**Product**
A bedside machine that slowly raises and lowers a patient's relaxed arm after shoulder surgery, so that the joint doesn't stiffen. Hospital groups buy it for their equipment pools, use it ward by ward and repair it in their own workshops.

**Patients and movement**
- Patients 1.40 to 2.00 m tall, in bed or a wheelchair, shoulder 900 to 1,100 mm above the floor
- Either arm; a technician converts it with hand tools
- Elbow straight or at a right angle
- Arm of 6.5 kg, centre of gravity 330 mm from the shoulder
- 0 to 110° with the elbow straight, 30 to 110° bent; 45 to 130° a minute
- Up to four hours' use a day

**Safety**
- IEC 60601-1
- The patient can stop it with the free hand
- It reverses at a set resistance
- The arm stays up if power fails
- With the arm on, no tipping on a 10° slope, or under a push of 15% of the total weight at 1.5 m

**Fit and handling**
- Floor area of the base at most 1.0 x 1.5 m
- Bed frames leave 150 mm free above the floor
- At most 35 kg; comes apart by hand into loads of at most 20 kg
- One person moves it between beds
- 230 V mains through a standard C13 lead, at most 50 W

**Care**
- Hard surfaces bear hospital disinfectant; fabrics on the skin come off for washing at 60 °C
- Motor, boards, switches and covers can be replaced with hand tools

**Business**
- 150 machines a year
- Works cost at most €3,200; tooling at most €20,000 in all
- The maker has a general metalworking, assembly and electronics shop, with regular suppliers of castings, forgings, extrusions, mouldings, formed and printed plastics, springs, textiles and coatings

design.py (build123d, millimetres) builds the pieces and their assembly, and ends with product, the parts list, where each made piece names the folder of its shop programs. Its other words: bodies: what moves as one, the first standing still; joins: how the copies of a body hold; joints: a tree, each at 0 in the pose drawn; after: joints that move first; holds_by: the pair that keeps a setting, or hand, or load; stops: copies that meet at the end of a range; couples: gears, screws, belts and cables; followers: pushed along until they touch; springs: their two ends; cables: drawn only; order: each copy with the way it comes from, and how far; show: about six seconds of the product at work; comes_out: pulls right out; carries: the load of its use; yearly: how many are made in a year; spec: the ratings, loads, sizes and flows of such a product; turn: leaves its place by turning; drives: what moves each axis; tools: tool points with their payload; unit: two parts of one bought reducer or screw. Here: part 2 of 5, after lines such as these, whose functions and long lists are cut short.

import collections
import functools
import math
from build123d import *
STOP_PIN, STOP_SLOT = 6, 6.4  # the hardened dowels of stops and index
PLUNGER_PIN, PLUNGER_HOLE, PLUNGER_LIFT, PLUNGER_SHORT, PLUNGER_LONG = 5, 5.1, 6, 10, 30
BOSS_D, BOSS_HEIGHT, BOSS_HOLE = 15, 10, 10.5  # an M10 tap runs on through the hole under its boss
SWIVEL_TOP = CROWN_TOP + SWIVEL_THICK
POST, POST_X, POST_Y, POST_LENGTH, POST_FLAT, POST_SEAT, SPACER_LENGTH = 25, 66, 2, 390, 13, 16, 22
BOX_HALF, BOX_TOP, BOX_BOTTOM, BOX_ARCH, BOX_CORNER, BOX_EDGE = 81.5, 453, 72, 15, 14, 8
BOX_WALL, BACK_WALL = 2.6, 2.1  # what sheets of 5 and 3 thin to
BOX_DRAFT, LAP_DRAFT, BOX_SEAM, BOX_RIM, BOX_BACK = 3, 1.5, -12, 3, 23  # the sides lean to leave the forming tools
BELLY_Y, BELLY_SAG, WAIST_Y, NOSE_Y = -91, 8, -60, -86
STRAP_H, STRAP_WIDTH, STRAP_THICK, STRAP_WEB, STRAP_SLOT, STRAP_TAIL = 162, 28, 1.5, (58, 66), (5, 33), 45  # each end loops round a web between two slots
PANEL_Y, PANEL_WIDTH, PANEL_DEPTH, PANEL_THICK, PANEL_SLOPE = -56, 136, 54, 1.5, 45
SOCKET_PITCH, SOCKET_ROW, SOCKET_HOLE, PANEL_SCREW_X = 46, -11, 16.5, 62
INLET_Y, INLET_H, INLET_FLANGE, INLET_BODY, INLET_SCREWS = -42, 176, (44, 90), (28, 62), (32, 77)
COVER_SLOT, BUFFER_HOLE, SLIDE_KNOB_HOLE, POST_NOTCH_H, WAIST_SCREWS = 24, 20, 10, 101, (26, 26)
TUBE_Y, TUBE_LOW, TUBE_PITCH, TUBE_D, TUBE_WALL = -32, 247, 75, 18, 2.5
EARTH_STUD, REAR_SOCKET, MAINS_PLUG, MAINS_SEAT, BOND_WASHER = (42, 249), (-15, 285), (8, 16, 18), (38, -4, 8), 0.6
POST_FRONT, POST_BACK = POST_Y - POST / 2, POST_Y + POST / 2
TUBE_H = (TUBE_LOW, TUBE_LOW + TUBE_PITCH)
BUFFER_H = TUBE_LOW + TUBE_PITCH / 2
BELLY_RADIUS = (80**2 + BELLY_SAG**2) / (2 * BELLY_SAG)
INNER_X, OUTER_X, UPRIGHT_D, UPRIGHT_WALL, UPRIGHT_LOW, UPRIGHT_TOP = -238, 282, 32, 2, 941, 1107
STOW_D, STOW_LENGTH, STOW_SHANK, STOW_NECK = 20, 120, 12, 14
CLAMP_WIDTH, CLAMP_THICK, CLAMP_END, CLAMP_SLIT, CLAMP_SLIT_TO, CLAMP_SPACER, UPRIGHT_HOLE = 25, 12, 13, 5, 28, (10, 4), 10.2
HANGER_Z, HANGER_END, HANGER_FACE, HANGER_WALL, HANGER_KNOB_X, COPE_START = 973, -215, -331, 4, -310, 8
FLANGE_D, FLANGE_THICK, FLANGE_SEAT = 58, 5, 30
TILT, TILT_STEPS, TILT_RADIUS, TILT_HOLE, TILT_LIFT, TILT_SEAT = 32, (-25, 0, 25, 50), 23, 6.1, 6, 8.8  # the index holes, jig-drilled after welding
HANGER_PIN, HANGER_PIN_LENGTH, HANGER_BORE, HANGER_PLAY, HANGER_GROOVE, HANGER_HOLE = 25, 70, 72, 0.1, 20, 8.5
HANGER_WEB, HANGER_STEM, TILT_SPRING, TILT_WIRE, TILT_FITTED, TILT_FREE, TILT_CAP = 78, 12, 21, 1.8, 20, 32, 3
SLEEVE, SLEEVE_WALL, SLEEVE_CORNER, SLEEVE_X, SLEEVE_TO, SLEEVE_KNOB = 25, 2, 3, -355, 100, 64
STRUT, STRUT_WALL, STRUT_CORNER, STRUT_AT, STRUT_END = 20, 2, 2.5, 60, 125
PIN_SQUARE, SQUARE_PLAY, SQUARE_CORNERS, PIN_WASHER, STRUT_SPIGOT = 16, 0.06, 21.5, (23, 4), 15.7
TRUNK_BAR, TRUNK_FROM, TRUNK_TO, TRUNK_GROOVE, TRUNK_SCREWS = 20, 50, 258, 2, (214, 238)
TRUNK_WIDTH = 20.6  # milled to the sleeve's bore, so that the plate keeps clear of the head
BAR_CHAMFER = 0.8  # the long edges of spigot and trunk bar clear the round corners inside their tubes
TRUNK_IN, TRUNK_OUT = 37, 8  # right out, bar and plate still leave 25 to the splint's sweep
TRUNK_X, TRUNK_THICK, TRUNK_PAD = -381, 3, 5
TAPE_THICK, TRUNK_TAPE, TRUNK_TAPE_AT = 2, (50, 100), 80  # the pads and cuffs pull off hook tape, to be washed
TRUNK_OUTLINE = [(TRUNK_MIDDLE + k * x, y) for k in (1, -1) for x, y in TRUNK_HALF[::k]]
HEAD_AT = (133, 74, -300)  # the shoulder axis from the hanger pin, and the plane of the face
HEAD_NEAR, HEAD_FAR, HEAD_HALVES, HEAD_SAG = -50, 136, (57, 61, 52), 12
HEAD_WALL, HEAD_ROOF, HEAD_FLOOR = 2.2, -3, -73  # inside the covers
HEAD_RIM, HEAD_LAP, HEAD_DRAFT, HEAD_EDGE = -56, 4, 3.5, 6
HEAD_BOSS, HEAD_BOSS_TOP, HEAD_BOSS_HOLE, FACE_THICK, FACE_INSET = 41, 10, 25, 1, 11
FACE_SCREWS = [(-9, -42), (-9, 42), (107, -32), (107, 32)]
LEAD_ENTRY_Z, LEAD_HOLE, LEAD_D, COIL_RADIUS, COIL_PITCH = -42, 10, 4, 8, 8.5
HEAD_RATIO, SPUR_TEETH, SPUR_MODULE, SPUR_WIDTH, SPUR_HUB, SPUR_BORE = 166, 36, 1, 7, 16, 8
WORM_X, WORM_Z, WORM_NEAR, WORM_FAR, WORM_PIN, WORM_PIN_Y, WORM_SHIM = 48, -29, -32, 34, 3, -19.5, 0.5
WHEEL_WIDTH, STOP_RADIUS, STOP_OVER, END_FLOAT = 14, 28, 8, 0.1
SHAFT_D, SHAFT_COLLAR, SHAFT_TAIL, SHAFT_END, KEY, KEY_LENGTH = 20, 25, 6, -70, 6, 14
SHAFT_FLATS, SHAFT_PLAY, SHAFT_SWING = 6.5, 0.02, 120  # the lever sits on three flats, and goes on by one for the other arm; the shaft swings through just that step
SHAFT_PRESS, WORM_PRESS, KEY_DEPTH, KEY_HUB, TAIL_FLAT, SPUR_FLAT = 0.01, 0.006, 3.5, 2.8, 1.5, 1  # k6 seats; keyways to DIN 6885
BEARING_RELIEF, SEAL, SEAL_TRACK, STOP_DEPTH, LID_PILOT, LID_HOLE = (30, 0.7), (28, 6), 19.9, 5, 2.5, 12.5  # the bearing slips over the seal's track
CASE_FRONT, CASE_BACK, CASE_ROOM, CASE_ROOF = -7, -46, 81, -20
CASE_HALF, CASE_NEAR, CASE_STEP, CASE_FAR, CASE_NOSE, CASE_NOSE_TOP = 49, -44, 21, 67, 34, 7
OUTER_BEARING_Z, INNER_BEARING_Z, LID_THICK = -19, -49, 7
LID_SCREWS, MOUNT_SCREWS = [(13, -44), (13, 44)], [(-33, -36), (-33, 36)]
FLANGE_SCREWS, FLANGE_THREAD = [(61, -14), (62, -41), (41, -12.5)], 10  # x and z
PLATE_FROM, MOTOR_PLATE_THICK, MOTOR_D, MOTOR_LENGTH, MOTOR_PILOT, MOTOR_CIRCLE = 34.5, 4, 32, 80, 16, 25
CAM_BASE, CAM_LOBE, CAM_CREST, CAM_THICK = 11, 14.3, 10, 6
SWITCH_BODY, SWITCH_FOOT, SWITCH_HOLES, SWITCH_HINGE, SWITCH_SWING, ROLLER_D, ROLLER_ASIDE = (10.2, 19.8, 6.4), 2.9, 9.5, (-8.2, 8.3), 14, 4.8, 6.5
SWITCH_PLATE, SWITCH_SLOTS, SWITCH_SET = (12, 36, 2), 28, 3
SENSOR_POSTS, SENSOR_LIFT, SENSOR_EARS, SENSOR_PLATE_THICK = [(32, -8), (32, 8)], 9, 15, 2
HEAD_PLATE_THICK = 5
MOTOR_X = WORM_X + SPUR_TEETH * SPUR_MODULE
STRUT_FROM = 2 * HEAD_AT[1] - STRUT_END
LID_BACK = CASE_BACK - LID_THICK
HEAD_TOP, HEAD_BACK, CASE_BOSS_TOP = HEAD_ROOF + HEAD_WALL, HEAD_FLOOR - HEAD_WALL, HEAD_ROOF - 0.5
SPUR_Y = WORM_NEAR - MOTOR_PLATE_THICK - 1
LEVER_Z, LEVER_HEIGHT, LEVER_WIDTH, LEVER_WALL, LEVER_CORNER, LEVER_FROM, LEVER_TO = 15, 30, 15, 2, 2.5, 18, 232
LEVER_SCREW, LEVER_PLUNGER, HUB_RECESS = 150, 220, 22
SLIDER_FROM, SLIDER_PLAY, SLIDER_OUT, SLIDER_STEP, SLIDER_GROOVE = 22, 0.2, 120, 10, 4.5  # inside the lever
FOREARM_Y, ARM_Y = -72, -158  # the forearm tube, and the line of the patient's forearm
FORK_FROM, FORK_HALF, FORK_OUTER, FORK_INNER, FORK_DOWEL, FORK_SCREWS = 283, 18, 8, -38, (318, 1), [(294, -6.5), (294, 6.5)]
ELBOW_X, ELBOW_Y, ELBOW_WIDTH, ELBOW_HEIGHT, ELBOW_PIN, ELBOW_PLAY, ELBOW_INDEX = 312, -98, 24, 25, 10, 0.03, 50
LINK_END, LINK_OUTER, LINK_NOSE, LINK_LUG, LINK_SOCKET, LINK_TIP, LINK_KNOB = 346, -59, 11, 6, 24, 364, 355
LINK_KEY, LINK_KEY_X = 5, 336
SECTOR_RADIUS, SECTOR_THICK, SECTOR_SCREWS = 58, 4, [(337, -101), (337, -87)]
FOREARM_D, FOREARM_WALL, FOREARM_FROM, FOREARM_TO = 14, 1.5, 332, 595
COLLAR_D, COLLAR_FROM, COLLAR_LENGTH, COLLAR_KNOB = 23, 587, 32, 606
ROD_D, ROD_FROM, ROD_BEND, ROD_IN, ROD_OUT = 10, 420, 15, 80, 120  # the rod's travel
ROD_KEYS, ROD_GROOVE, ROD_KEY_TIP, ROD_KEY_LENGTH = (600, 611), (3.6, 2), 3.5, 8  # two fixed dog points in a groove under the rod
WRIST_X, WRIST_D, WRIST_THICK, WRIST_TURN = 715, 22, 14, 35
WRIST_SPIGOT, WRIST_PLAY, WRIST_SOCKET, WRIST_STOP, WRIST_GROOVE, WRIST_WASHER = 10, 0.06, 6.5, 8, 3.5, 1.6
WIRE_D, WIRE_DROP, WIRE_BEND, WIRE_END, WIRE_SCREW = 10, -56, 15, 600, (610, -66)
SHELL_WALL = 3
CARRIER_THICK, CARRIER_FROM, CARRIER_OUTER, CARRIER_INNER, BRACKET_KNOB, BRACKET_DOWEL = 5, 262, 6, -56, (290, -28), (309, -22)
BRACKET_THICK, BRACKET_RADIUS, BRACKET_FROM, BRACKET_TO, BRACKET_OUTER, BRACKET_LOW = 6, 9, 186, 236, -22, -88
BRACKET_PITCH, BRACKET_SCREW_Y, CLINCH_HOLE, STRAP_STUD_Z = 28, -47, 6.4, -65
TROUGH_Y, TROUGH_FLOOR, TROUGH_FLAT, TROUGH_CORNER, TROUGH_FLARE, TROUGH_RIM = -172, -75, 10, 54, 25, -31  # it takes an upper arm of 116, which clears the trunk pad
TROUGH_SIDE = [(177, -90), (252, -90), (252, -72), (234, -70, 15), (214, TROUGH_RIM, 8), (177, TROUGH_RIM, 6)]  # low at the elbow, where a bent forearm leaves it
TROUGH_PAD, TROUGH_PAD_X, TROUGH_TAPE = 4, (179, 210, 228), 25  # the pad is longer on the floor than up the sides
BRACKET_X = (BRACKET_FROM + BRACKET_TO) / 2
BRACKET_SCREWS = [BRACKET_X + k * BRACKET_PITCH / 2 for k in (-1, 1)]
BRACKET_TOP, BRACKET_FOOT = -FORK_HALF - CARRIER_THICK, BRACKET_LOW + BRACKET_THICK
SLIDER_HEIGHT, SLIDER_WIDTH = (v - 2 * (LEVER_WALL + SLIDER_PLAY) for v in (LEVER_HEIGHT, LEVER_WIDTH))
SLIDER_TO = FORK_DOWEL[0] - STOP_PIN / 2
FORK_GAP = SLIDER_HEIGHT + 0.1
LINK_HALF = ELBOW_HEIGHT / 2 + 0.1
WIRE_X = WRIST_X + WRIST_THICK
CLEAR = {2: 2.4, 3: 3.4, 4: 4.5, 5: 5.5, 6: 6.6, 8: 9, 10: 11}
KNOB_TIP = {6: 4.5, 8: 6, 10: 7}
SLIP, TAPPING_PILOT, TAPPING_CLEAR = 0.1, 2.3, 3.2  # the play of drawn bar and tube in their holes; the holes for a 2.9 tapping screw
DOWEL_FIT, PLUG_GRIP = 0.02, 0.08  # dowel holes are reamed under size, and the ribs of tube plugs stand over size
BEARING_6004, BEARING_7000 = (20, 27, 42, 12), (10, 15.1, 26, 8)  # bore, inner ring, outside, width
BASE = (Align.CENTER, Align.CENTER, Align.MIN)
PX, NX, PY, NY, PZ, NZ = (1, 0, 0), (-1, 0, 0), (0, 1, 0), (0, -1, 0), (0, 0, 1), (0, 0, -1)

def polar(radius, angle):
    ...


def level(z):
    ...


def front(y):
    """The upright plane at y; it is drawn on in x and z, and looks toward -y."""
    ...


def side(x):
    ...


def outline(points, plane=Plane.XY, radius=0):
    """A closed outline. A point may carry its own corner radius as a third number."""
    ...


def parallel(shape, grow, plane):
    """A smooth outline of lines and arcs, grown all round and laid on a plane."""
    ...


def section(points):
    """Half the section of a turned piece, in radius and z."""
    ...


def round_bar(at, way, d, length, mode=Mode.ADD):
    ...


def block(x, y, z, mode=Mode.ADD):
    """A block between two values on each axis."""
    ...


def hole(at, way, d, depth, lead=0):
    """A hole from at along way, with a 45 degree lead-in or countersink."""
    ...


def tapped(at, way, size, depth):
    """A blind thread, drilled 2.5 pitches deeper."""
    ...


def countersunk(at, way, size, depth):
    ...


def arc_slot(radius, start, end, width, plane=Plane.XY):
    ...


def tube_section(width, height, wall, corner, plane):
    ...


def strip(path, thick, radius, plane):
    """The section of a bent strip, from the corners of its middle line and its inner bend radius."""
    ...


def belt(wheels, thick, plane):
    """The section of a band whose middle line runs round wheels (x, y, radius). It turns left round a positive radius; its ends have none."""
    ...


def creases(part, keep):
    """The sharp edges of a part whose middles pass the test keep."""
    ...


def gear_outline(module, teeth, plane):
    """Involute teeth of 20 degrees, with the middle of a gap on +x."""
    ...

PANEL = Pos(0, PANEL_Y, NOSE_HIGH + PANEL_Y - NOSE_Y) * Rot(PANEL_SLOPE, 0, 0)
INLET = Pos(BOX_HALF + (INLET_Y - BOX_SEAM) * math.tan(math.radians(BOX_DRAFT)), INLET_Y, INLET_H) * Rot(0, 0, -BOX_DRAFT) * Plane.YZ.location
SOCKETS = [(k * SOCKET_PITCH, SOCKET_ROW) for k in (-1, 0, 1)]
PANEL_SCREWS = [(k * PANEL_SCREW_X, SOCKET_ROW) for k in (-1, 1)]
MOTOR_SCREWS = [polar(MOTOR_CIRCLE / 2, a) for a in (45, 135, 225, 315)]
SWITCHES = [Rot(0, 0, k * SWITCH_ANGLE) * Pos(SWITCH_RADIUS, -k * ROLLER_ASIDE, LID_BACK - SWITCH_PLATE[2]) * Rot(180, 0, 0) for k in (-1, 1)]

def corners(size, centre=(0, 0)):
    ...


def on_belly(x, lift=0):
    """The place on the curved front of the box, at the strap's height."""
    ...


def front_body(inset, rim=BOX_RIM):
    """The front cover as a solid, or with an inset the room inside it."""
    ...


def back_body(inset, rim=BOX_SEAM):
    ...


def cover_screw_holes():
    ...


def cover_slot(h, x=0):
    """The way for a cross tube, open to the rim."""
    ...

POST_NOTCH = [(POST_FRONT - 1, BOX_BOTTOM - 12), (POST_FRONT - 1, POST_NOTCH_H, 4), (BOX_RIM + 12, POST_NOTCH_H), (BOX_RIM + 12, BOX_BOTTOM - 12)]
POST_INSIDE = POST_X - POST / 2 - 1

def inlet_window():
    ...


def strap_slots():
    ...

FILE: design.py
def make_front_cover():
    with BuildPart() as part:
        add(front_body(0))
        add(front_body(BOX_WALL, BOX_RIM + 1), mode=Mode.SUBTRACT)
        for k in (-1, 1):
            for h in TUBE_H:
                extrude(cover_slot(h, k * (BOX_HALF - 6)), 10, dir=(k, 0, 0), mode=Mode.SUBTRACT)
            extrude(outline(POST_NOTCH, side(k * POST_INSIDE)), 40, dir=(k, 0, 0), mode=Mode.SUBTRACT)
            hole((k * BOX_HALF, TUBE_Y, BUFFER_H), (-k, 0, 0), BUFFER_HOLE, 6)
        extrude(strap_slots(), 12, dir=PY, mode=Mode.SUBTRACT)
        cover_screw_holes()
        hole((0, WAIST_Y - 1, TUBE_H[1]), PY, SLIDE_KNOB_HOLE, 5)
        for x, h in corners(WAIST_SCREWS, (0, TUBE_H[1])):
            hole((x, WAIST_Y - 1, h), PY, CLEAR[3], 5)
        extrude(inlet_window(), 7, dir=NX, mode=Mode.SUBTRACT)
        for frame, spots, d in ((PANEL, SOCKETS, SOCKET_HOLE), (PANEL, PANEL_SCREWS, CLEAR[3]), (INLET, corners(INLET_SCREWS), CLEAR[3])):
            with Locations([frame * Pos(spot) for spot in spots]):
                Cylinder(d / 2, 7, mode=Mode.SUBTRACT)
    return part.part


def corners_round(size, centre=(0, 0), grow=0):
    """A rectangle's corners in turn."""
    a, b, c, d = corners((size[0] + 2 * grow, size[1] + 2 * grow), centre)
    return [a, c, d, b]


def make_back_cover():
    with BuildPart() as part:
        add(back_body(0))
        add(back_body(BACK_WALL, BOX_SEAM - 1), mode=Mode.SUBTRACT)
        for k in (-1, 1):
            extrude(back_notch(k), 40, dir=NY, mode=Mode.SUBTRACT)
        cover_screw_holes()
        hole((REAR_SOCKET[0], BOX_BACK, REAR_SOCKET[1]), NY, SOCKET_HOLE, BACK_WALL)
    return part.part


def back_notch(k):
    """The way for a post, seen from the front."""
    return outline(corners_round((POST + 2, 44), (k * POST_X, POST_NOTCH_H - 22)), front(POST_BACK + 1.5), 3.2)


def make_socket_panel():
    with BuildPart() as part:
        with BuildSketch():
            RectangleRounded(PANEL_WIDTH, PANEL_DEPTH, 6)
            with Locations(SOCKETS):
                Circle(SOCKET_HOLE / 2, mode=Mode.SUBTRACT)
            with Locations(PANEL_SCREWS):
                Circle(CLEAR[3] / 2, mode=Mode.SUBTRACT)
        extrude(amount=PANEL_THICK)
    return part.part


def make_holster_strap():
    """Each end goes in at its outer slot, comes out at the inner one, and is sewn under the strap."""
    def wheel(x, lift, radius):
        return *tuple(on_belly(x, lift).position)[:2], radius

    (near, far), tight, bow = STRAP_WEB, 1.5 * STRAP_THICK, 1.5 * STRAP_THICK + 0.2
    end = [wheel(far, -0.5, 3.1), wheel(near, -1.35, tight), wheel(near - STRAP_SLOT[0], -1.35, -tight), wheel(STRAP_TAIL, 0.9, 0)]
    path = [*[(-x, y, r) for x, y, r in end[::-1]], (0, BELLY_Y + BELLY_RADIUS, BELLY_RADIUS + bow), *end]
    with BuildPart() as part:
        extrude(belt(path, STRAP_THICK, level(STRAP_H - STRAP_WIDTH / 2)), STRAP_WIDTH, dir=PZ)
    return part.part


# ================================================================ cross slide and hanger
def make_cross_tube():
    length = OUTER_X - INNER_X + UPRIGHT_D
    with BuildPart() as part:
        round_bar((-UPRIGHT_D / 2, 0, 0), PX, TUBE_D, length)
        hole((-UPRIGHT_D / 2, 0, 0), PX, TUBE_D - 2 * TUBE_WALL, length)
        for x in (0, OUTER_X - INNER_X):
            hole((x, -TUBE_D / 2, 0), PY, CLEAR[6], TUBE_D)
    return part.part


def clamp_slits():
    """Each runs from an end of the clamp through its bore, and on so far that the jaws spring."""
    with BuildSketch(side(-CLAMP_THICK / 2)) as sketch:
        for end, root in ((-CLAMP_END, CLAMP_SLIT_TO), (TUBE_PITCH + CLAMP_END, TUBE_PITCH - CLAMP_SLIT_TO)):
            SlotCenterPoint((0, (end + root) / 2), (0, root), CLAMP_SLIT)
    return sketch.sketch


def make_tube_clamp():
    with BuildPart() as part:
        block((-CLAMP_THICK / 2, CLAMP_THICK / 2), (-CLAMP_WIDTH / 2, CLAMP_WIDTH / 2), (-CLAMP_END, TUBE_PITCH + CLAMP_END))
        for z in (0, TUBE_PITCH):
            hole((-CLAMP_THICK / 2, 0, z), PX, TUBE_D + SLIP, CLAMP_THICK)
            hole((0, -CLAMP_WIDTH / 2, z), PY, CLEAR[6], CLAMP_WIDTH)
        extrude(clamp_slits(), CLAMP_THICK, dir=PX, mode=Mode.SUBTRACT)
    return part.part


def upright(low):
    """An end tube of the cross slide; z = 0 on the hanger's axis."""
    with BuildPart() as part:
        round_bar((0, 0, low), PZ, UPRIGHT_D, UPRIGHT_TOP - HANGER_Z - low)
        hole((0, 0, low), PZ, UPRIGHT_D - 2 * UPRIGHT_WALL, UPRIGHT_TOP - HANGER_Z - low)
        for h in TUBE_H:
            hole((-UPRIGHT_D / 2, 0, SWIVEL_TOP + h - HANGER_Z), PX, TUBE_D + SLIP, UPRIGHT_D)
            hole((0, -UPRIGHT_D / 2, SWIVEL_TOP + h - HANGER_Z), PY, UPRIGHT_HOLE, UPRIGHT_D)
    return part.part


def make_inner_upright():
    with BuildPart() as part:
        add(upright(COPE_START))
        hole((-UPRIGHT_D, 0, 0), PX, UPRIGHT_D, 2 * UPRIGHT_D)
    return part.part


def make_outer_upright():
    with BuildPart() as part:
        add(upright(UPRIGHT_LOW - HANGER_Z))
        hole((0, -UPRIGHT_D / 2, 0), PY, STOW_SHANK, UPRIGHT_D)
    return part.part


def make_stow_peg():
    r, shank, foot = STOW_D / 2, STOW_SHANK / 2 - 0.05, 0.5 - UPRIGHT_D
    with BuildPart() as part:
        revolve(section([(0, foot), (shank - 0.5, foot), (shank, foot + 0.5), (shank, 0), (r - 2, 0), (r - 2, STOW_NECK), (r, STOW_NECK + 2),
                         (r, STOW_LENGTH, 5), (0, STOW_LENGTH)]))
        tapped((0, 0, foot), PZ, 6, 14)
    return part.part


def make_hanger_tube():
    r, bore, length = UPRIGHT_D / 2, HANGER_PIN / 2, HANGER_END - HANGER_FACE
    room, step, web, floor = r - HANGER_WALL, FLANGE_SEAT / 2 - 0.05, HANGER_STEM / 2 + 0.5, HANGER_BORE
    with BuildPart() as part:
        revolve(section([(bore + 0.5, 0), (step - 0.5, 0), (step, 0.5), (step, FLANGE_THICK), (r, FLANGE_THICK), (r, length), (room + 0.5, length), (room, length - 0.5),
                         (room, HANGER_WEB), (web, HANGER_WEB), (web, floor + 3.5), (bore - 0.25, floor), (bore, floor), (bore, 0.5)]))  # reamed after welding
        hole((0, r, HANGER_KNOB_X - HANGER_FACE), NY, HANGER_HOLE, r)
    return part.part


def make_index_flange():
    with BuildPart() as part:
        Cylinder(FLANGE_D / 2, FLANGE_THICK, align=BASE)
        hole((0, 0, 0), PZ, FLANGE_SEAT + 0.1, FLANGE_THICK)
        for step in TILT_STEPS:
            hole((*polar(TILT_RADIUS, step), 0), PZ, TILT_HOLE, FLANGE_THICK)
        extrude(arc_slot(TILT_RADIUS, 180 + TILT_STEPS[0], 180 + TILT_STEPS[-1], STOP_SLOT + 0.2), FLANGE_THICK, dir=PZ, mode=Mode.SUBTRACT)
    return part.part


HUB_THICK = HANGER_FACE - SLEEVE_X - SLEEVE / 2
HANGER_NECK = tuple(HANGER_KNOB_X - HANGER_FACE + k * (KNOB_TIP[8] / 2 + 0.2) for k in (-1, 1))
STEM_END = HANGER_WEB + TILT_LIFT


def make_hanger_pin():
    """The knob's tip locks it home in the groove; on the groove's cone it draws the pin in."""
    r, rim, neck, stem = (HANGER_PIN - HANGER_PLAY) / 2, FLANGE_D / 2, HANGER_GROOVE / 2, HANGER_STEM / 2
    (near, far), corner, tip = HANGER_NECK, SQUARE_CORNERS / 2, 1 - HUB_THICK - SLEEVE
    with BuildPart() as part:
        revolve(section([(0, tip), (corner - 1, tip), (corner, tip + 1), (corner, -HUB_THICK), (rim - 2, -HUB_THICK), (rim, 2 - HUB_THICK), (rim, 0),
                         (r, 0), (r, near), (neck, near), (neck, far), (r, far + TILT_LIFT), (r, HANGER_PIN_LENGTH - 1), (r - 1, HANGER_PIN_LENGTH), (stem, HANGER_PIN_LENGTH),
                         (stem, STEM_END - 0.5), (stem - 0.5, STEM_END), (0, STEM_END)]))
        with BuildSketch(level(tip)):
            Circle(SQUARE_CORNERS)
            Rectangle(PIN_SQUARE - SQUARE_PLAY, PIN_SQUARE - SQUARE_PLAY, mode=Mode.SUBTRACT)
        extrude(amount=SLEEVE - 1, mode=Mode.SUBTRACT)
        tapped((0, 0, tip), PZ, 8, 15)
        tapped((0, 0, STEM_END), NZ, 6, 15)
        for k in (-1, 1):
            hole((k * TILT_RADIUS, 0, 0), NZ, STOP_PIN - DOWEL_FIT, TILT_SEAT)
    return part.part


def make_tilt_spring():
    return sleeve(TILT_SPRING - 2 * TILT_WIRE, TILT_SPRING, 0, TILT_FITTED)


def make_spring_cap():
    """z = 0 on the spring's end. Its sleeve guides the spring, and meets the web when the dowel is clear."""
    guide, rim, foot = TILT_SPRING / 2 - TILT_WIRE - 0.7, TILT_SPRING / 2 + 0.5, TILT_LIFT - TILT_FITTED
    with BuildPart() as part:
        revolve(section([(0, foot), (guide - 0.5, foot), (guide, foot + 0.5), (guide, 0), (rim, 0), (rim, TILT_CAP), (0, TILT_CAP)]))
        hole((0, 0, foot), PZ, CLEAR[6], TILT_CAP - foot)
    return part.part


def make_sleeve_block():
    with BuildPart() as part:
        with BuildSketch():
            Rectangle(SLEEVE, SLEEVE)
            Rectangle(PIN_SQUARE, PIN_SQUARE, mode=Mode.SUBTRACT)
        extrude(amount=SLEEVE / 2, both=True)
    return part.part


def make_hanger_sleeve():
    with BuildPart() as part:
        extrude(tube_section(SLEEVE, SLEEVE, SLEEVE_WALL, SLEEVE_CORNER, side(SLEEVE / 2)), SLEEVE_TO - SLEEVE / 2)
        hole((SLEEVE_KNOB, -SLEEVE / 2, 0), PY, CLEAR[6], SLEEVE_WALL)
    return part.part


def make_strut_spigot():
    """Its collar is welded under the sleeve."""
    with BuildPart() as part:
        for size, span in ((STRUT, (SLEEVE / 2, STRUT_FROM)), (STRUT_SPIGOT, (STRUT_FROM, STRUT_END))):
            block((-size / 2, size / 2), span, (-size / 2, size / 2))
        chamfer(part.edges().filter_by(Axis.Y).group_by(Axis.Y)[-1], BAR_CHAMFER)
        hole((0, HEAD_AT[1], STRUT / 2), NZ, 6, STRUT)  # M6
    return part.part


def make_hanger_strut():
    with BuildPart() as part:
        extrude(tube_section(STRUT, STRUT, STRUT_WALL, STRUT_CORNER, front(STRUT_FROM)), STRUT_END - STRUT_FROM, dir=PY)
        hole((0, HEAD_AT[1], -STRUT / 2), PZ, CLEAR[6], STRUT_WALL)
    return part.part


HEAD_PLATE_FROM = STRUT_AT + STRUT / 2 - HEAD_AT[0]


def make_head_plate():
    reach, half = MOUNT_SCREWS[0][0] + 10, MOUNT_SCREWS[1][1] + 9
    with BuildPart() as part:
        extrude(outline([(HEAD_PLATE_FROM, -half), (reach, -half, 8), (reach, half, 8), (HEAD_PLATE_FROM, half)]), HEAD_PLATE_THICK, dir=NZ)
        for x, y in MOUNT_SCREWS:
            hole((x, y, 0), NZ, CLEAR[6], HEAD_PLATE_THICK)
    return part.part


def make_trunk_bar():
    with BuildPart() as part:
        block((TRUNK_FROM, TRUNK_TO), (-TRUNK_BAR / 2, TRUNK_BAR / 2), (-TRUNK_WIDTH / 2, TRUNK_WIDTH / 2))
        chamfer(part.edges().filter_by(Axis.X), BAR_CHAMFER)
        with BuildSketch(front(TRUNK_GROOVE - TRUNK_BAR / 2)):  # the knob's tip runs in this groove and keeps the bar in
            with Locations((SLEEVE_KNOB + (TRUNK_IN - TRUNK_OUT) / 2, 0)):
                SlotCenterToCenter(TRUNK_IN + TRUNK_OUT - 0.5, 5)
        extrude(amount=TRUNK_GROOVE, mode=Mode.SUBTRACT)
        for x in TRUNK_SCREWS:
            tapped((x, -TRUNK_BAR / 2, 0), PY, 5, 12)
    return part.part


def make_trunk_plate():
    top, drop = -(TRUNK_BAR + TRUNK_THICK) / 2, TRUNK_X - SLEEVE_X - TRUNK_THICK / 2
    (right, shoulder), *rest, (left, _) = TRUNK_OUTLINE
    with BuildPart() as part:
        extrude(strip([(top, TRUNK_BAR / 2 - 1), (top, drop), (shoulder, drop)], TRUNK_THICK, TRUNK_THICK, side(left)), right - left, dir=PX)
        extrude(outline([(left, shoulder), (right, shoulder), *[(*p, 25) for p in rest]], level(drop - TRUNK_THICK / 2)), TRUNK_THICK)
        for x in TRUNK_SCREWS:
            hole((x, top - TRUNK_THICK, 0), PY, CLEAR[5], 2 * TRUNK_THICK)
    return part.part


def make_trunk_pad():
    with BuildPart() as part:
        extrude(parallel(outline(TRUNK_OUTLINE, radius=22), 3, Plane.XY), TRUNK_PAD, dir=NZ)
    return part.part


# ================================================================ motor head
def case_outline(z, nose):
    """The gear case or its lid; nose gives the corners on the worm's side."""
    return outline([(CASE_STEP, CASE_HALF, 9), (CASE_NEAR, CASE_HALF, 9), (CASE_NEAR, -CASE_HALF, 9), (CASE_STEP, -CASE_HALF, 9), *nose], level(z))


def make_gear_case():
    bore, _, outside, width = BEARING_6004
    floor = OUTER_BEARING_Z + width + END_FLOAT
    swing = SHAFT_SWING / 2 + STOP_OVER
    with BuildPart() as part:
        extrude(case_outline(CASE_BACK, [(31, WORM_NEAR, 5.5), (CASE_FAR, WORM_NEAR, 2), (CASE_FAR, WORM_FAR, 2), (30, WORM_FAR, 5.5)]), CASE_FRONT - CASE_BACK)
        round_bar((0, 0, CASE_FRONT), PZ, outside + 7, CASE_BOSS_TOP - CASE_FRONT)
        round_bar((0, 0, CASE_FRONT), PZ, CASE_NOSE, CASE_NOSE_TOP - CASE_FRONT)
        for x, y in FACE_SCREWS[:2]:
            round_bar((x, y, CASE_FRONT), PZ, 10, HEAD_ROOF - CASE_FRONT)
            tapped((x, y, HEAD_ROOF), NZ, 3, 8)
        hole((0, 0, CASE_BACK), PZ, CASE_ROOM, CASE_ROOF - CASE_BACK, 0.5)
        hole((0, 0, CASE_ROOF), PZ, outside, floor - CASE_ROOF, 0.5)  # H7 for bearing 6004
        hole((0, 0, floor), PZ, *BEARING_RELIEF)
        hole((0, 0, floor), PZ, bore + 2, CASE_NOSE_TOP - floor)
        hole((0, 0, CASE_NOSE_TOP), NZ, *SEAL, 0.5)  # H8 for the lip seal 20 x 28 x 6
        extrude(arc_slot(STOP_RADIUS, 180 - swing, 180 + swing, STOP_PIN + 1.5, level(CASE_ROOF)), STOP_DEPTH, dir=PZ, mode=Mode.SUBTRACT)  # the hard stop
        for y, inward in ((WORM_NEAR, PY), (WORM_FAR, NY)):
            hole((WORM_X, y, WORM_Z), inward, BEARING_7000[2], abs(y), 0.5)  # H7 right through, for two bearings 7000 face to face
            for x, z in FLANGE_SCREWS:
                tapped((x, y, z), inward, 4, FLANGE_THREAD)
        for x, y in LID_SCREWS:
            tapped((x, y, CASE_BACK), PZ, 4, 11)
        for x, y in MOUNT_SCREWS:
            tapped((x, y, CASE_BACK), PZ, 6, 15)
    return part.part


def make_gear_lid():
    _, _, outside, width = BEARING_6004
    top = INNER_BEARING_Z + width - 1
    with BuildPart() as part:
        extrude(case_outline(LID_BACK, [(-CASE_NEAR, -11, 25), (-CASE_NEAR, 11, 25)]), LID_THICK)
        round_bar((0, 0, CASE_BACK), PZ, CASE_ROOM - 0.06, LID_PILOT)
        chamfer(part.edges().group_by(Axis.Z)[-1], 0.5)
        round_bar((0, 0, CASE_BACK), PZ, outside + 8, top - CASE_BACK)
        hole((0, 0, top), NZ, outside, top - INNER_BEARING_Z, 0.5)  # H7 for bearing 6004
        hole((0, 0, INNER_BEARING_Z), NZ, *BEARING_RELIEF)
        hole((0, 0, LID_BACK), PZ, LID_HOLE, LID_THICK)
        for spots, size in ((LID_SCREWS, 4), (MOUNT_SCREWS, 6)):
            for x, y in spots:
                hole((x, y, LID_BACK), PZ, CLEAR[size], LID_THICK)
        for x, y in COVER_POSTS:
            hole((x, y, LID_BACK), PZ, 3, LID_THICK)  # M3
        for x, y, *_ in [*SENSOR_POSTS, *(tuple(place.position) for place in SLOT_SCREWS)]:
            tapped((x, y, LID_BACK), PZ, 3, 6.5)
    return part.part


COVER_POSTS = [(x, y + math.copysign(2, y)) for x, y in FACE_SCREWS[:2]]
SWITCH_SCREWS, SLOT_SCREWS = ([place * Pos(0, k * pitch / 2, 0) for place in SWITCHES for k in (-1, 1)] for pitch in (SWITCH_HOLES, SWITCH_SLOTS))
WHEEL_FACE = WORM_Z + WHEEL_WIDTH / 2
KEY_Z = WHEEL_FACE - (WHEEL_WIDTH + 1) / 2
SHAFT_TIP = LEVER_Z + LEVER_WIDTH - 3.5
TRACK_FROM = OUTER_BEARING_Z + BEARING_6004[3] + 1


def three_flats(play):
    """The corners of the lever's seat: three flats, cut off just outside the shaft's end."""
    flat, back = SHAFT_FLATS - play, SHAFT_D / 2 - 0.4
    half = (back - flat / 2) / math.sin(math.radians(60))
    return [polar(math.hypot(flat, half), turn + k * math.degrees(math.atan2(half, flat))) for turn in (0, 120, 240) for k in (-1, 1)]


def make_output_shaft():
    r, collar, tail = (SHAFT_D + SHAFT_PRESS) / 2, SHAFT_COLLAR / 2, SHAFT_TAIL / 2 - 0.01  # k6 seats
    with BuildPart() as part:
        revolve(section([(0, SHAFT_END), (tail - 0.5, SHAFT_END), (tail, SHAFT_END + 0.5), (tail, LID_BACK - 1), (6, LID_BACK - 1), (6, INNER_BEARING_Z),
                         (r - 0.5, INNER_BEARING_Z), (r, INNER_BEARING_Z + 0.5), (r, WHEEL_FACE), (collar, WHEEL_FACE), (collar, OUTER_BEARING_Z),
                         (r, OUTER_BEARING_Z), (r, TRACK_FROM - 0.5), (SEAL_TRACK / 2, TRACK_FROM),
                         (SEAL_TRACK / 2, LEVER_Z - 1), (r - 0.5, LEVER_Z), (r - 0.5, SHAFT_TIP - 0.5), (r - 1, SHAFT_TIP), (0, SHAFT_TIP)]))
        with BuildSketch(level(LEVER_Z)):
            Circle(SHAFT_D)
            Polygon(*three_flats(SHAFT_PLAY), align=None, mode=Mode.SUBTRACT)
        extrude(amount=LEVER_WIDTH, mode=Mode.SUBTRACT)
        with BuildSketch(side(SHAFT_D / 2 - KEY_DEPTH)):  # for a square-ended key DIN 6885 B 6 x 6
            with Locations((0, KEY_Z)):
                RectangleRounded(KEY, KEY_LENGTH + 4.5, 2.25)
        extrude(amount=KEY, mode=Mode.SUBTRACT)
        block((SHAFT_TAIL / 2 - TAIL_FLAT, SHAFT_TAIL), (-SHAFT_TAIL, SHAFT_TAIL), (SHAFT_END, LID_BACK - 1), Mode.SUBTRACT)  # flat for cam and potentiometer
        tapped((0, 0, SHAFT_TIP), NZ, 6, 15)
    return part.part


def make_worm_shaft():
    """z points to the spur gear. It carries torque only: the worm's hubs bear straight on the bearings' inner rings."""
    seat_r, end_r, tail, gear = (BEARING_7000[0] + WORM_PRESS) / 2, SPUR_BORE / 2 - 0.01, 1 - WORM_FAR, -SPUR_Y  # k6 seats
    end = gear + 2 * SPUR_WIDTH
    with BuildPart() as part:
        revolve(section([(0, tail), (seat_r - 0.5, tail), (seat_r, tail + 0.5), (seat_r, gear - 0.4), (seat_r - 0.4, gear), (end_r, gear), (end_r, end - 0.5),
                         (end_r - 0.5, end), (0, end)]))
        hole((seat_r, 0, -WORM_PIN_Y), NX, WORM_PIN - DOWEL_FIT, 2 * seat_r)
        block((SPUR_BORE / 2 - SPUR_FLAT, SPUR_BORE), (-SPUR_BORE, SPUR_BORE), (gear + SPUR_WIDTH, end), Mode.SUBTRACT)  # flat for the set screw
    return part.part


def make_spur_gear():
    with BuildPart() as part:
        extrude(gear_outline(SPUR_MODULE, SPUR_TEETH, Plane.XY), SPUR_WIDTH, dir=PZ)
        Cylinder(SPUR_HUB / 2, 2 * SPUR_WIDTH, align=BASE)
        hole((0, 0, 2 * SPUR_WIDTH), NZ, SPUR_BORE, 2 * SPUR_WIDTH)
        hole((0, 0, 0), PZ, SPUR_BORE, 1, 0.4)
        hole((SPUR_HUB / 2, 0, 1.5 * SPUR_WIDTH), NX, 4, SPUR_HUB / 2)  # M4 set screw
    return part.part


def make_motor_plate():
    """Carries the gearmotor and holds the worm's bearing in. Drawn in the head's x and z."""
    with BuildPart() as part:
        extrude(outline([(PLATE_FROM, CASE_BACK), (MOTOR_X + 16, CASE_BACK), (MOTOR_X + 16, CASE_FRONT), (PLATE_FROM, CASE_FRONT)], radius=4), MOTOR_PLATE_THICK)
        hole((WORM_X, WORM_Z, 0), PZ, 19, MOTOR_PLATE_THICK)
        hole((MOTOR_X, WORM_Z, 0), PZ, MOTOR_PILOT, MOTOR_PLATE_THICK)
        for x, z in FLANGE_SCREWS:
            countersunk((x, z, MOTOR_PLATE_THICK), NZ, 4, MOTOR_PLATE_THICK)
        for x, z in MOTOR_SCREWS:
            countersunk((MOTOR_X + x, WORM_Z + z, MOTOR_PLATE_THICK), NZ, 3, MOTOR_PLATE_THICK)
    return part.part


def make_worm_cap():
    """Shuts the far end of the worm's bore and takes its thrust. Drawn in the head's x and z."""
    with BuildPart() as part:
        extrude(outline([(PLATE_FROM, CASE_BACK - 2), (CASE_FAR + 2, CASE_BACK - 2), (CASE_FAR + 2, CASE_FRONT + 1), (PLATE_FROM, CASE_FRONT + 1)], radius=4),
                MOTOR_PLATE_THICK, dir=NZ)
        for x, z in FLANGE_SCREWS:
            hole((x, z, 0), NZ, CLEAR[4], MOTOR_PLATE_THICK)
    return part.part


def make_limit_cam():
    """Its D keys it to the shaft, and the sensor plate keeps it on."""
    lobe, ramp = SHAFT_SWING / 2, CAM_CREST + math.degrees(math.acos(CAM_BASE / CAM_LOBE))
    with BuildPart() as part:
        with BuildSketch():
            with BuildLine():
                base = CenterArc((0, 0), CAM_BASE, lobe + ramp, 360 - 2 * ramp)
                crest = CenterArc((0, 0), CAM_LOBE, lobe - CAM_CREST, 2 * CAM_CREST)
                Line(base @ 1, crest @ 0)
                Line(crest @ 1, base @ 0)
            make_face()
            add(flatted(SHAFT_TAIL - 0.08), mode=Mode.SUBTRACT)
        extrude(amount=CAM_THICK, dir=NZ)
    return part.part


def flatted(d):
    """The D of the output shaft's tail."""
    with BuildSketch() as sketch:
        Circle(d / 2)
        with Locations((d - TAIL_FLAT, 0)):
            Rectangle(d, d, mode=Mode.SUBTRACT)
    return sketch.sketch


def make_switch_plate():
    width, length, thick = SWITCH_PLATE
    with BuildPart() as part:
        with BuildSketch():
            RectangleRounded(width, length, 3)
            with GridLocations(0, SWITCH_SLOTS, 1, 2):
                SlotCenterToCenter(SWITCH_SET, CLEAR[3], mode=Mode.SUBTRACT)
            with GridLocations(0, SWITCH_HOLES, 1, 2):
                Circle(1, mode=Mode.SUBTRACT)  # M2
        extrude(amount=-thick)
    return part.part


def make_sensor_plate():
    half = [(-9, SENSOR_EARS + 5), (5, SENSOR_EARS + 5), (15, 13), (SENSOR_POSTS[0][0] + 5, 13)]
    with BuildPart() as part:
        extrude(outline([*half, *[(x, -y) for x, y in half[::-1]]], radius=4), SENSOR_PLATE_THICK, dir=NZ)
        hole((0, 0, 0), NZ, 9, SENSOR_PLATE_THICK)
        for x, y in SENSOR_POSTS:
            hole((x, y, 0), NZ, CLEAR[3], SENSOR_PLATE_THICK)
        for k in (-1, 1):
            hole((0, k * SENSOR_EARS, 0), NZ, 3, SENSOR_PLATE_THICK)  # M3
    return part.part


def head_outline(z, inset, shorter=0):
    """A barrel outline with a straight near end and a bowed far end."""
    (near, middle, far), end = HEAD_HALVES, HEAD_FAR - shorter
    with BuildSketch() as sketch:
        with BuildLine():
            for k in (-1, 1):
                ThreePointArc((HEAD_NEAR, k * near), (30, k * middle), (end - HEAD_SAG, k * far))
            ThreePointArc((end - HEAD_SAG, -far), (end, 0), (end - HEAD_SAG, far))
            Line((HEAD_NEAR, -near), (HEAD_NEAR, near))
        make_face()
        fillet(sketch.vertices().group_by(Axis.X)[-1], 22)
        fillet(sketch.vertices().group_by(Axis.X)[0], 14)
    return parallel(sketch.sketch, -inset, level(z))

@functools.cache
def head_body(inset, past=0):
    """The outer cover as a solid, or with an inset the room inside it."""
    top, lean = HEAD_TOP - inset, math.tan(math.radians(HEAD_DRAFT))
    with BuildPart() as part:
        loft([head_outline(z, inset + (z - HEAD_RIM) * lean, (z - HEAD_RIM) / 9) for z in (HEAD_RIM - past, top)])
        fillet(part.edges().group_by(Axis.Z)[-1], HEAD_EDGE - inset)
        r = HEAD_BOSS / 2 - inset
        revolve(section([(0, top), (r + 1, top), (r, HEAD_BOSS_TOP - inset, 4 - inset), (0, HEAD_BOSS_TOP - inset)]))
        fillet(creases(part.part, lambda p: abs(p.Z - top) < 0.01), 2 + inset)
    return part.part


@functools.cache
def head_back_body(inset, past=0):
    """The inner cover: a dish whose rim slips into the outer one."""
    rim, lean = HEAD_RIM + HEAD_LAP, math.tan(math.radians(HEAD_DRAFT))
    with BuildPart() as part:
        loft([head_outline(z, HEAD_WALL + 0.8 + inset + (rim - z) * lean) for z in (HEAD_BACK + inset, rim + past)])
        fillet(part.edges().group_by(Axis.Z)[0], 8 - inset)
    return part.part


HEAD_NOTCH = corners_round((30, 2 * MOUNT_SCREWS[1][1] + 20), (MOUNT_SCREWS[0][0] - 15, 0))
OUTER_NOTCH_Z, INNER_NOTCH_Z = LID_BACK + 0.5, LID_BACK - HEAD_PLATE_THICK - 0.5
LEAD_ENTRY_X = HEAD_FAR - (LEAD_ENTRY_Z - HEAD_RIM) * (1 / 9 + math.tan(math.radians(HEAD_DRAFT)))
LEAD_ENTRY = Pos(LEAD_ENTRY_X, 0, LEAD_ENTRY_Z) * Rot(0, 80, 0)


def make_outer_head_cover():
    with BuildPart() as part:
        add(head_body(0))
        add(head_body(HEAD_WALL, 1), mode=Mode.SUBTRACT)
        extrude(outline(HEAD_NOTCH, level(OUTER_NOTCH_Z)), 10, dir=NZ, mode=Mode.SUBTRACT)
        hole((0, 0, HEAD_BOSS_TOP), NZ, HEAD_BOSS_HOLE, HEAD_WALL + 1)
        for x, y in FACE_SCREWS:
            hole((x, y, HEAD_TOP), NZ, CLEAR[3], HEAD_WALL)
        with Locations(LEAD_ENTRY):
            Cylinder(LEAD_HOLE / 2, 7, mode=Mode.SUBTRACT)
    return part.part


def make_inner_head_cover():
    with BuildPart() as part:
        add(head_back_body(0))
        add(head_back_body(HEAD_WALL, 1), mode=Mode.SUBTRACT)
        extrude(outline(HEAD_NOTCH, level(INNER_NOTCH_Z)), 10, dir=PZ, mode=Mode.SUBTRACT)
        for x, y in [*COVER_POSTS, *FACE_SCREWS[2:]]:
            hole((x, y, HEAD_BACK), PZ, CLEAR[3], HEAD_WALL + 1)
    return part.part


def make_face_plate():
    with BuildPart() as part:
        extrude(head_outline(0, FACE_INSET, 6), FACE_THICK, dir=NZ)
        hole((0, 0, 0), NZ, HEAD_BOSS + 7, FACE_THICK)
        for x, y in FACE_SCREWS:
            hole((x, y, 0), NZ, CLEAR[3], FACE_THICK)
    return part.part


# ================================================================ splint
def make_lever_hub():
    r, half = LEVER_HEIGHT / 2, LEVER_WIDTH / 2
    with BuildPart() as part:
        with BuildSketch(level(-half)):
            Circle(r)
            Rectangle(LEVER_FROM, LEVER_HEIGHT, align=(Align.MIN, Align.CENTER))
            Polygon(*three_flats(0), align=None, mode=Mode.SUBTRACT)
        extrude(amount=LEVER_WIDTH)
        hole((0, 0, half), NZ, HUB_RECESS, 3)
    return part.part


def make_hub_cap():
    with BuildPart() as part:
        Cylinder(HUB_RECESS / 2 - 0.1, 4, align=BASE)
        chamfer(part.edges().group_by(Axis.Z)[-1], 0.8)
        hole((0, 0, 0), PZ, CLEAR[6], 4)
    return part.part


def make_lever_tube():
    with BuildPart() as part:
        extrude(tube_section(LEVER_WIDTH, LEVER_HEIGHT, LEVER_WALL, LEVER_CORNER, side(LEVER_FROM)), LEVER_TO - LEVER_FROM)
        hole((LEVER_SCREW, LEVER_WIDTH / 2, 0), NY, 4, LEVER_WALL)  # M4 stop screw
        hole((LEVER_PLUNGER, 0, LEVER_HEIGHT / 2), NZ, BOSS_HOLE, LEVER_WALL + 1)
    return part.part


def make_slider_bar():
    y, z = SLIDER_WIDTH / 2, SLIDER_HEIGHT / 2
    with BuildPart() as part:
        extrude(outline([(SLIDER_FROM, 1 - z), (SLIDER_FROM + 1, -z), (SLIDER_TO, -z), (SLIDER_TO, z), (SLIDER_FROM + 1, z), (SLIDER_FROM, z - 1)],
                        front(y)), SLIDER_WIDTH)
        with BuildSketch(front(y)):  # the stop screw's groove
            with Locations((LEVER_SCREW - SLIDER_OUT / 2, 0)):
                SlotCenterToCenter(SLIDER_OUT - 1, 5)
        extrude(amount=SLIDER_GROOVE, mode=Mode.SUBTRACT)
        for x in range(LEVER_PLUNGER - SLIDER_OUT, LEVER_PLUNGER + 1, SLIDER_STEP):
            hole((x, 0, z), NZ, PLUNGER_HOLE, 5)
        for x, h in FORK_SCREWS:
            countersunk((x, y, h), NY, 4, SLIDER_WIDTH)
    return part.part


def make_elbow_fork():
    """Its jaws take the slider, and its arm carries the elbow pin in toward the patient's elbow. The arm's side and end stop the link."""
    half, jaw, floor = ELBOW_WIDTH / 2, FORK_GAP / 2, -SLIDER_WIDTH / 2
    near, far, end = ELBOW_X - half, ELBOW_X + half, ELBOW_Y - half
    root = [(far, FORK_OUTER, 2), (FORK_FROM, FORK_OUTER, 2), (FORK_FROM, FORK_INNER, 3)]
    with BuildPart() as part:
        extrude(outline([*root, (near, FORK_INNER, 5.5), (near, end), (far, end, half + 0.5)], level(-ELBOW_HEIGHT / 2)), ELBOW_HEIGHT)
        extrude(outline([*root, (near, FORK_INNER, 5.5), (near, LINK_OUTER, 3), (far, LINK_OUTER, 3)], level(0)), FORK_HALF)  # with the plunger's boss
        extrude(outline([*root, (far, FORK_INNER)], level(0)), FORK_HALF, dir=NZ)
        block((FORK_FROM, far), (floor, FORK_OUTER), (-jaw, jaw), Mode.SUBTRACT)
        hole((ELBOW_X, ELBOW_Y, ELBOW_HEIGHT / 2), NZ, ELBOW_PIN - DOWEL_FIT, ELBOW_HEIGHT)
        hole((ELBOW_X, ELBOW_Y + ELBOW_INDEX, FORK_HALF), NZ, 10, 2 * FORK_HALF)  # M10 for the plunger
        hole((*FORK_DOWEL, FORK_HALF), NZ, STOP_PIN - DOWEL_FIT, 2 * FORK_HALF)
        hole((*BRACKET_KNOB, FORK_HALF), NZ, CLEAR[6], 2 * FORK_HALF)
        hole((*BRACKET_DOWEL, FORK_HALF), NZ, 4 + SLIP, 2 * FORK_HALF)
        for x, z in FORK_SCREWS:
            tapped((x, floor, z), NY, 4, 11.5)
    return part.part


def make_elbow_link():
    face, inner = ELBOW_X + ELBOW_WIDTH / 2, ELBOW_Y - LINK_NOSE
    nose = [(ELBOW_X - LINK_NOSE, y, LINK_NOSE - 0.1) for y in (ELBOW_Y + LINK_NOSE, inner)]
    with BuildPart() as part:
        extrude(outline([(face, inner), (LINK_END, inner, 3), (LINK_END, LINK_OUTER), (face, LINK_OUTER, 1)], level(-LINK_HALF)), 2 * LINK_HALF)
        extrude(outline([*nose, (LINK_END, inner, 3), (LINK_END, ELBOW_Y + LINK_NOSE, 3)], level(LINK_HALF)), LINK_LUG)
        round_bar((LINK_END, FOREARM_Y, 0), PX, LINK_SOCKET, LINK_TIP - LINK_END)
        hole((ELBOW_X, ELBOW_Y, LINK_HALF + LINK_LUG), NZ, ELBOW_PIN + ELBOW_PLAY, LINK_LUG, 0.4)
        hole((LINK_TIP, FOREARM_Y, 0), NX, FOREARM_D + SLIP, LINK_TIP - FOREARM_FROM, 0.5)
        hole((LINK_KNOB, FOREARM_Y, LINK_HALF), NZ, 6, LINK_HALF)  # M6 for the knob
        hole((LINK_KEY_X, FOREARM_Y, LINK_HALF), NZ, LINK_KEY - DOWEL_FIT, 2 * LINK_HALF)
        for x, y in SECTOR_SCREWS:
            tapped((x, y, -LINK_HALF), PZ, 5, 12)
    return part.part


def make_elbow_sector():
    """The link's lower cheek, with the plunger's holes for the straight and the bent arm. Origin on the elbow pin."""
    with BuildPart() as part:
        with BuildSketch() as sketch:
            Circle(SECTOR_RADIUS)
            with Locations((LINK_END - ELBOW_X, -LINK_NOSE)):
                Rectangle(3 * SECTOR_RADIUS, 2 * SECTOR_RADIUS, align=(Align.MAX, Align.MIN), mode=Mode.INTERSECT)
            fillet(sketch.vertices(), 3)
        extrude(amount=SECTOR_THICK, dir=NZ)
        hole((0, 0, 0), NZ, ELBOW_PIN + ELBOW_PLAY, SECTOR_THICK)
        for angle in (90, 180):
            hole((*polar(ELBOW_INDEX, angle), 0), NZ, PLUNGER_HOLE, SECTOR_THICK)
        for x, y in SECTOR_SCREWS:
            hole((x - ELBOW_X, y - ELBOW_Y, 0), NZ, CLEAR[5], SECTOR_THICK)
    return part.part


def make_trough_carrier():
    """It keeps clear of both plungers on either face of the fork."""
    tab, shoulder = SLIDER_TO + 3, FORK_INNER + 1
    with BuildPart() as part:
        extrude(outline([(tab, CARRIER_OUTER), (CARRIER_FROM, CARRIER_OUTER), (BRACKET_TO + 6, BRACKET_OUTER), (BRACKET_FROM, BRACKET_OUTER), (BRACKET_FROM, CARRIER_INNER),
                         (tab - 24, CARRIER_INNER), (tab - 18, shoulder), (tab, shoulder)], radius=4), CARRIER_THICK, dir=NZ)
        hole((*BRACKET_KNOB, 0), NZ, 6, CARRIER_THICK)  # M6
        hole((*BRACKET_DOWEL, 0), NZ, 4 - DOWEL_FIT, CARRIER_THICK)
        for x in BRACKET_SCREWS:
            hole((x, BRACKET_SCREW_Y, 0), NZ, CLEAR[5], CARRIER_THICK)
    return part.part


def make_trough_bracket():
    t = BRACKET_THICK
    web, top, low = BRACKET_OUTER - t / 2, BRACKET_TOP - t / 2, BRACKET_LOW + t / 2
    with BuildPart() as part:
        extrude(strip([(CARRIER_INNER - 4, top), (web, top), (web, low), (TROUGH_Y - 14, low)], t, BRACKET_RADIUS, side(BRACKET_FROM)), BRACKET_TO - BRACKET_FROM, dir=PX)
        fillet(part.edges().filter_by(Axis.Z).group_by(Axis.Y)[0], 8)
        hole((BRACKET_X, BRACKET_OUTER, STRAP_STUD_Z), NY, CLEAR[5], t)
        for x in BRACKET_SCREWS:
            hole((x, BRACKET_SCREW_Y, BRACKET_TOP), NZ, CLINCH_HOLE, t)  # clinch nut M5
            hole((x, TROUGH_Y, BRACKET_LOW), PZ, CLEAR[4], t)
    return part.part


def trough_section(x, lift, thick, side_length=None):
    """A layer that lies lift above the trough's inside: a flat floor, two arcs and flared sides; without sides, the lower 30 degrees of the arcs."""
    radius, sweep = TROUGH_CORNER - lift - thick / 2, 90 - TROUGH_FLARE if side_length else 30
    with BuildSketch(side(x)) as sketch:
        with BuildLine():
            arcs = [CenterArc((k * TROUGH_FLAT, TROUGH_FLOOR + TROUGH_CORNER), radius, 270, k * sweep) for k in (-1, 1)]
            Line(arcs[0] @ 0, arcs[1] @ 0)
            if side_length:
                for arc in arcs:
                    PolarLine(arc @ 1, side_length, direction=arc % 1)
        trace(line_width=thick)
    return sketch.sketch


def make_arm_trough():
    near, far = TROUGH_SIDE[0][0], TROUGH_SIDE[1][0]
    with BuildPart() as part:
        extrude(trough_section(near, -SHELL_WALL, SHELL_WALL, 20), far - near, dir=PX)
        extrude(outline(TROUGH_SIDE, front(0)), 2 * TROUGH_CORNER, both=True, mode=Mode.INTERSECT)
        extrude(outline(corners_round((BRACKET_TO - BRACKET_FROM, 2 * TROUGH_FLAT - 1), (BRACKET_X, 0)), level(BRACKET_FOOT), 4), TROUGH_FLOOR - 1 - BRACKET_FOOT)
        for x in BRACKET_SCREWS:
            hole((x, 0, BRACKET_FOOT), PZ, 5, TROUGH_FLOOR - BRACKET_FOOT)  # heat-set insert M4
    return part.part


def make_trough_pad():
    near, step, far = TROUGH_PAD_X
    with BuildPart() as part:
        extrude(trough_section(near, TAPE_THICK, TROUGH_PAD, 12), step - near, dir=PX)
        extrude(trough_section(step, TAPE_THICK, TROUGH_PAD), far - step, dir=PX)
    return part.part


def tube_notch():
    """The tube's end straddles the link's key."""
    with BuildSketch() as sketch:
        SlotCenterPoint((FOREARM_FROM, 0), (LINK_KEY_X + 0.2, 0), LINK_KEY + SLIP)
    return sketch.sketch


def make_forearm_tube():
    with BuildPart() as part:
        round_bar((FOREARM_FROM, 0, 0), PX, FOREARM_D, FOREARM_TO - FOREARM_FROM)
        hole((FOREARM_FROM, 0, 0), PX, FOREARM_D - 2 * FOREARM_WALL, FOREARM_TO - FOREARM_FROM)
        hole((LINK_KNOB, 0, FOREARM_D / 2), NZ, KNOB_TIP[6] + SLIP, FOREARM_D / 2)  # the knob's tip keeps the tube in
        extrude(tube_notch(), FOREARM_D / 2, both=True, mode=Mode.SUBTRACT)
    return part.part


def make_forearm_collar():
    r = COLLAR_D / 2
    with BuildPart() as part:
        revolve(section([(0, 0), (r - 1, 0), (r, 1), (r, COLLAR_LENGTH - 2), (r - 2, COLLAR_LENGTH), (0, COLLAR_LENGTH)]))
        hole((0, 0, 0), PZ, FOREARM_D + SLIP, FOREARM_TO - COLLAR_FROM, 0.4)
        hole((0, 0, COLLAR_LENGTH), NZ, ROD_D + SLIP, COLLAR_LENGTH, 0.4)
        hole((0, r, COLLAR_KNOB - COLLAR_FROM), NY, 6, r)  # M6 for the knob
        for x in ROD_KEYS:
            hole((r, 0, x - COLLAR_FROM), NX, 5, r)  # M5 for the keys
    return part.part


ROD_PATH = [(ROD_FROM, 0, 0), (WRIST_X, 0, 0), (WRIST_X, ARM_Y - FOREARM_Y + WRIST_SOCKET, 0)]
WIRE_PATH = [(WIRE_X, 0, -WRIST_SOCKET), (WIRE_X, 0, WIRE_DROP), (WIRE_END, 0, WIRE_DROP)]


def rod_groove():
    """The keys run in it, and its ends stop the rod."""
    near, far = ROD_KEYS[0] - ROD_OUT, ROD_KEYS[1] + ROD_IN
    with BuildSketch(level(ROD_GROOVE[1] - ROD_D / 2)) as sketch:
        with Locations(((near + far) / 2, 0)):
            SlotOverall(far - near + ROD_KEY_TIP, ROD_GROOVE[0])
    return sketch.sketch


def bent_rod(path, d, radius):
    with BuildPart() as part:
        with BuildLine() as line:
            FilletPolyline(*path, radius=radius)
        with BuildSketch(Plane(path[0], z_dir=Vector(path[1]) - Vector(path[0]))):
            Circle(d / 2)
        sweep(path=line.wire())
    return part.part


def make_forearm_rod():
    with BuildPart() as part:
        add(bent_rod(ROD_PATH, ROD_D, ROD_BEND))
        extrude(rod_groove(), ROD_D, dir=NZ, mode=Mode.SUBTRACT)
    return part.part


def wrist_disc(socket):
    """Half of the wrist joint, with a radial socket toward -y."""
    r, half = WRIST_D / 2, WRIST_THICK / 2
    with BuildPart() as part:
        revolve(section([(0, -half), (r - 0.5, -half), (r, 0.5 - half), (r, half - 0.5), (r - 0.5, half), (0, half)]))
        hole((0, -r, 0), PY, socket + SLIP, r - WRIST_SOCKET)
    return part.part


def make_wrist_eye():
    """Its spigot carries the hand's moment, so that the knob only has to brake the hub."""
    r, face, top = (WRIST_SPIGOT - WRIST_PLAY) / 2, WRIST_THICK / 2, 1.5 * WRIST_THICK - 0.5
    with BuildPart() as part:
        add(wrist_disc(ROD_D))
        revolve(section([(0, face), (r, face), (r, top - 0.5), (r - 0.5, top), (0, top)]))
        tapped((0, 0, top), NZ, 6, 9.5)
        hole((0, WRIST_STOP, face), NZ, 3 - DOWEL_FIT, 7)
    return part.part


def make_wrist_hub():
    with BuildPart() as part:
        add(wrist_disc(WIRE_D))
        hole((0, 0, -WRIST_THICK / 2), PZ, WRIST_SPIGOT, WRIST_THICK, 0.4)
        for middle in (0, 180):  # a stop groove for each arm
            extrude(arc_slot(WRIST_STOP, middle - WRIST_TURN, middle + WRIST_TURN, 3.2, level(-WRIST_THICK / 2)), WRIST_GROOVE, dir=PZ, mode=Mode.SUBTRACT)
    return part.part
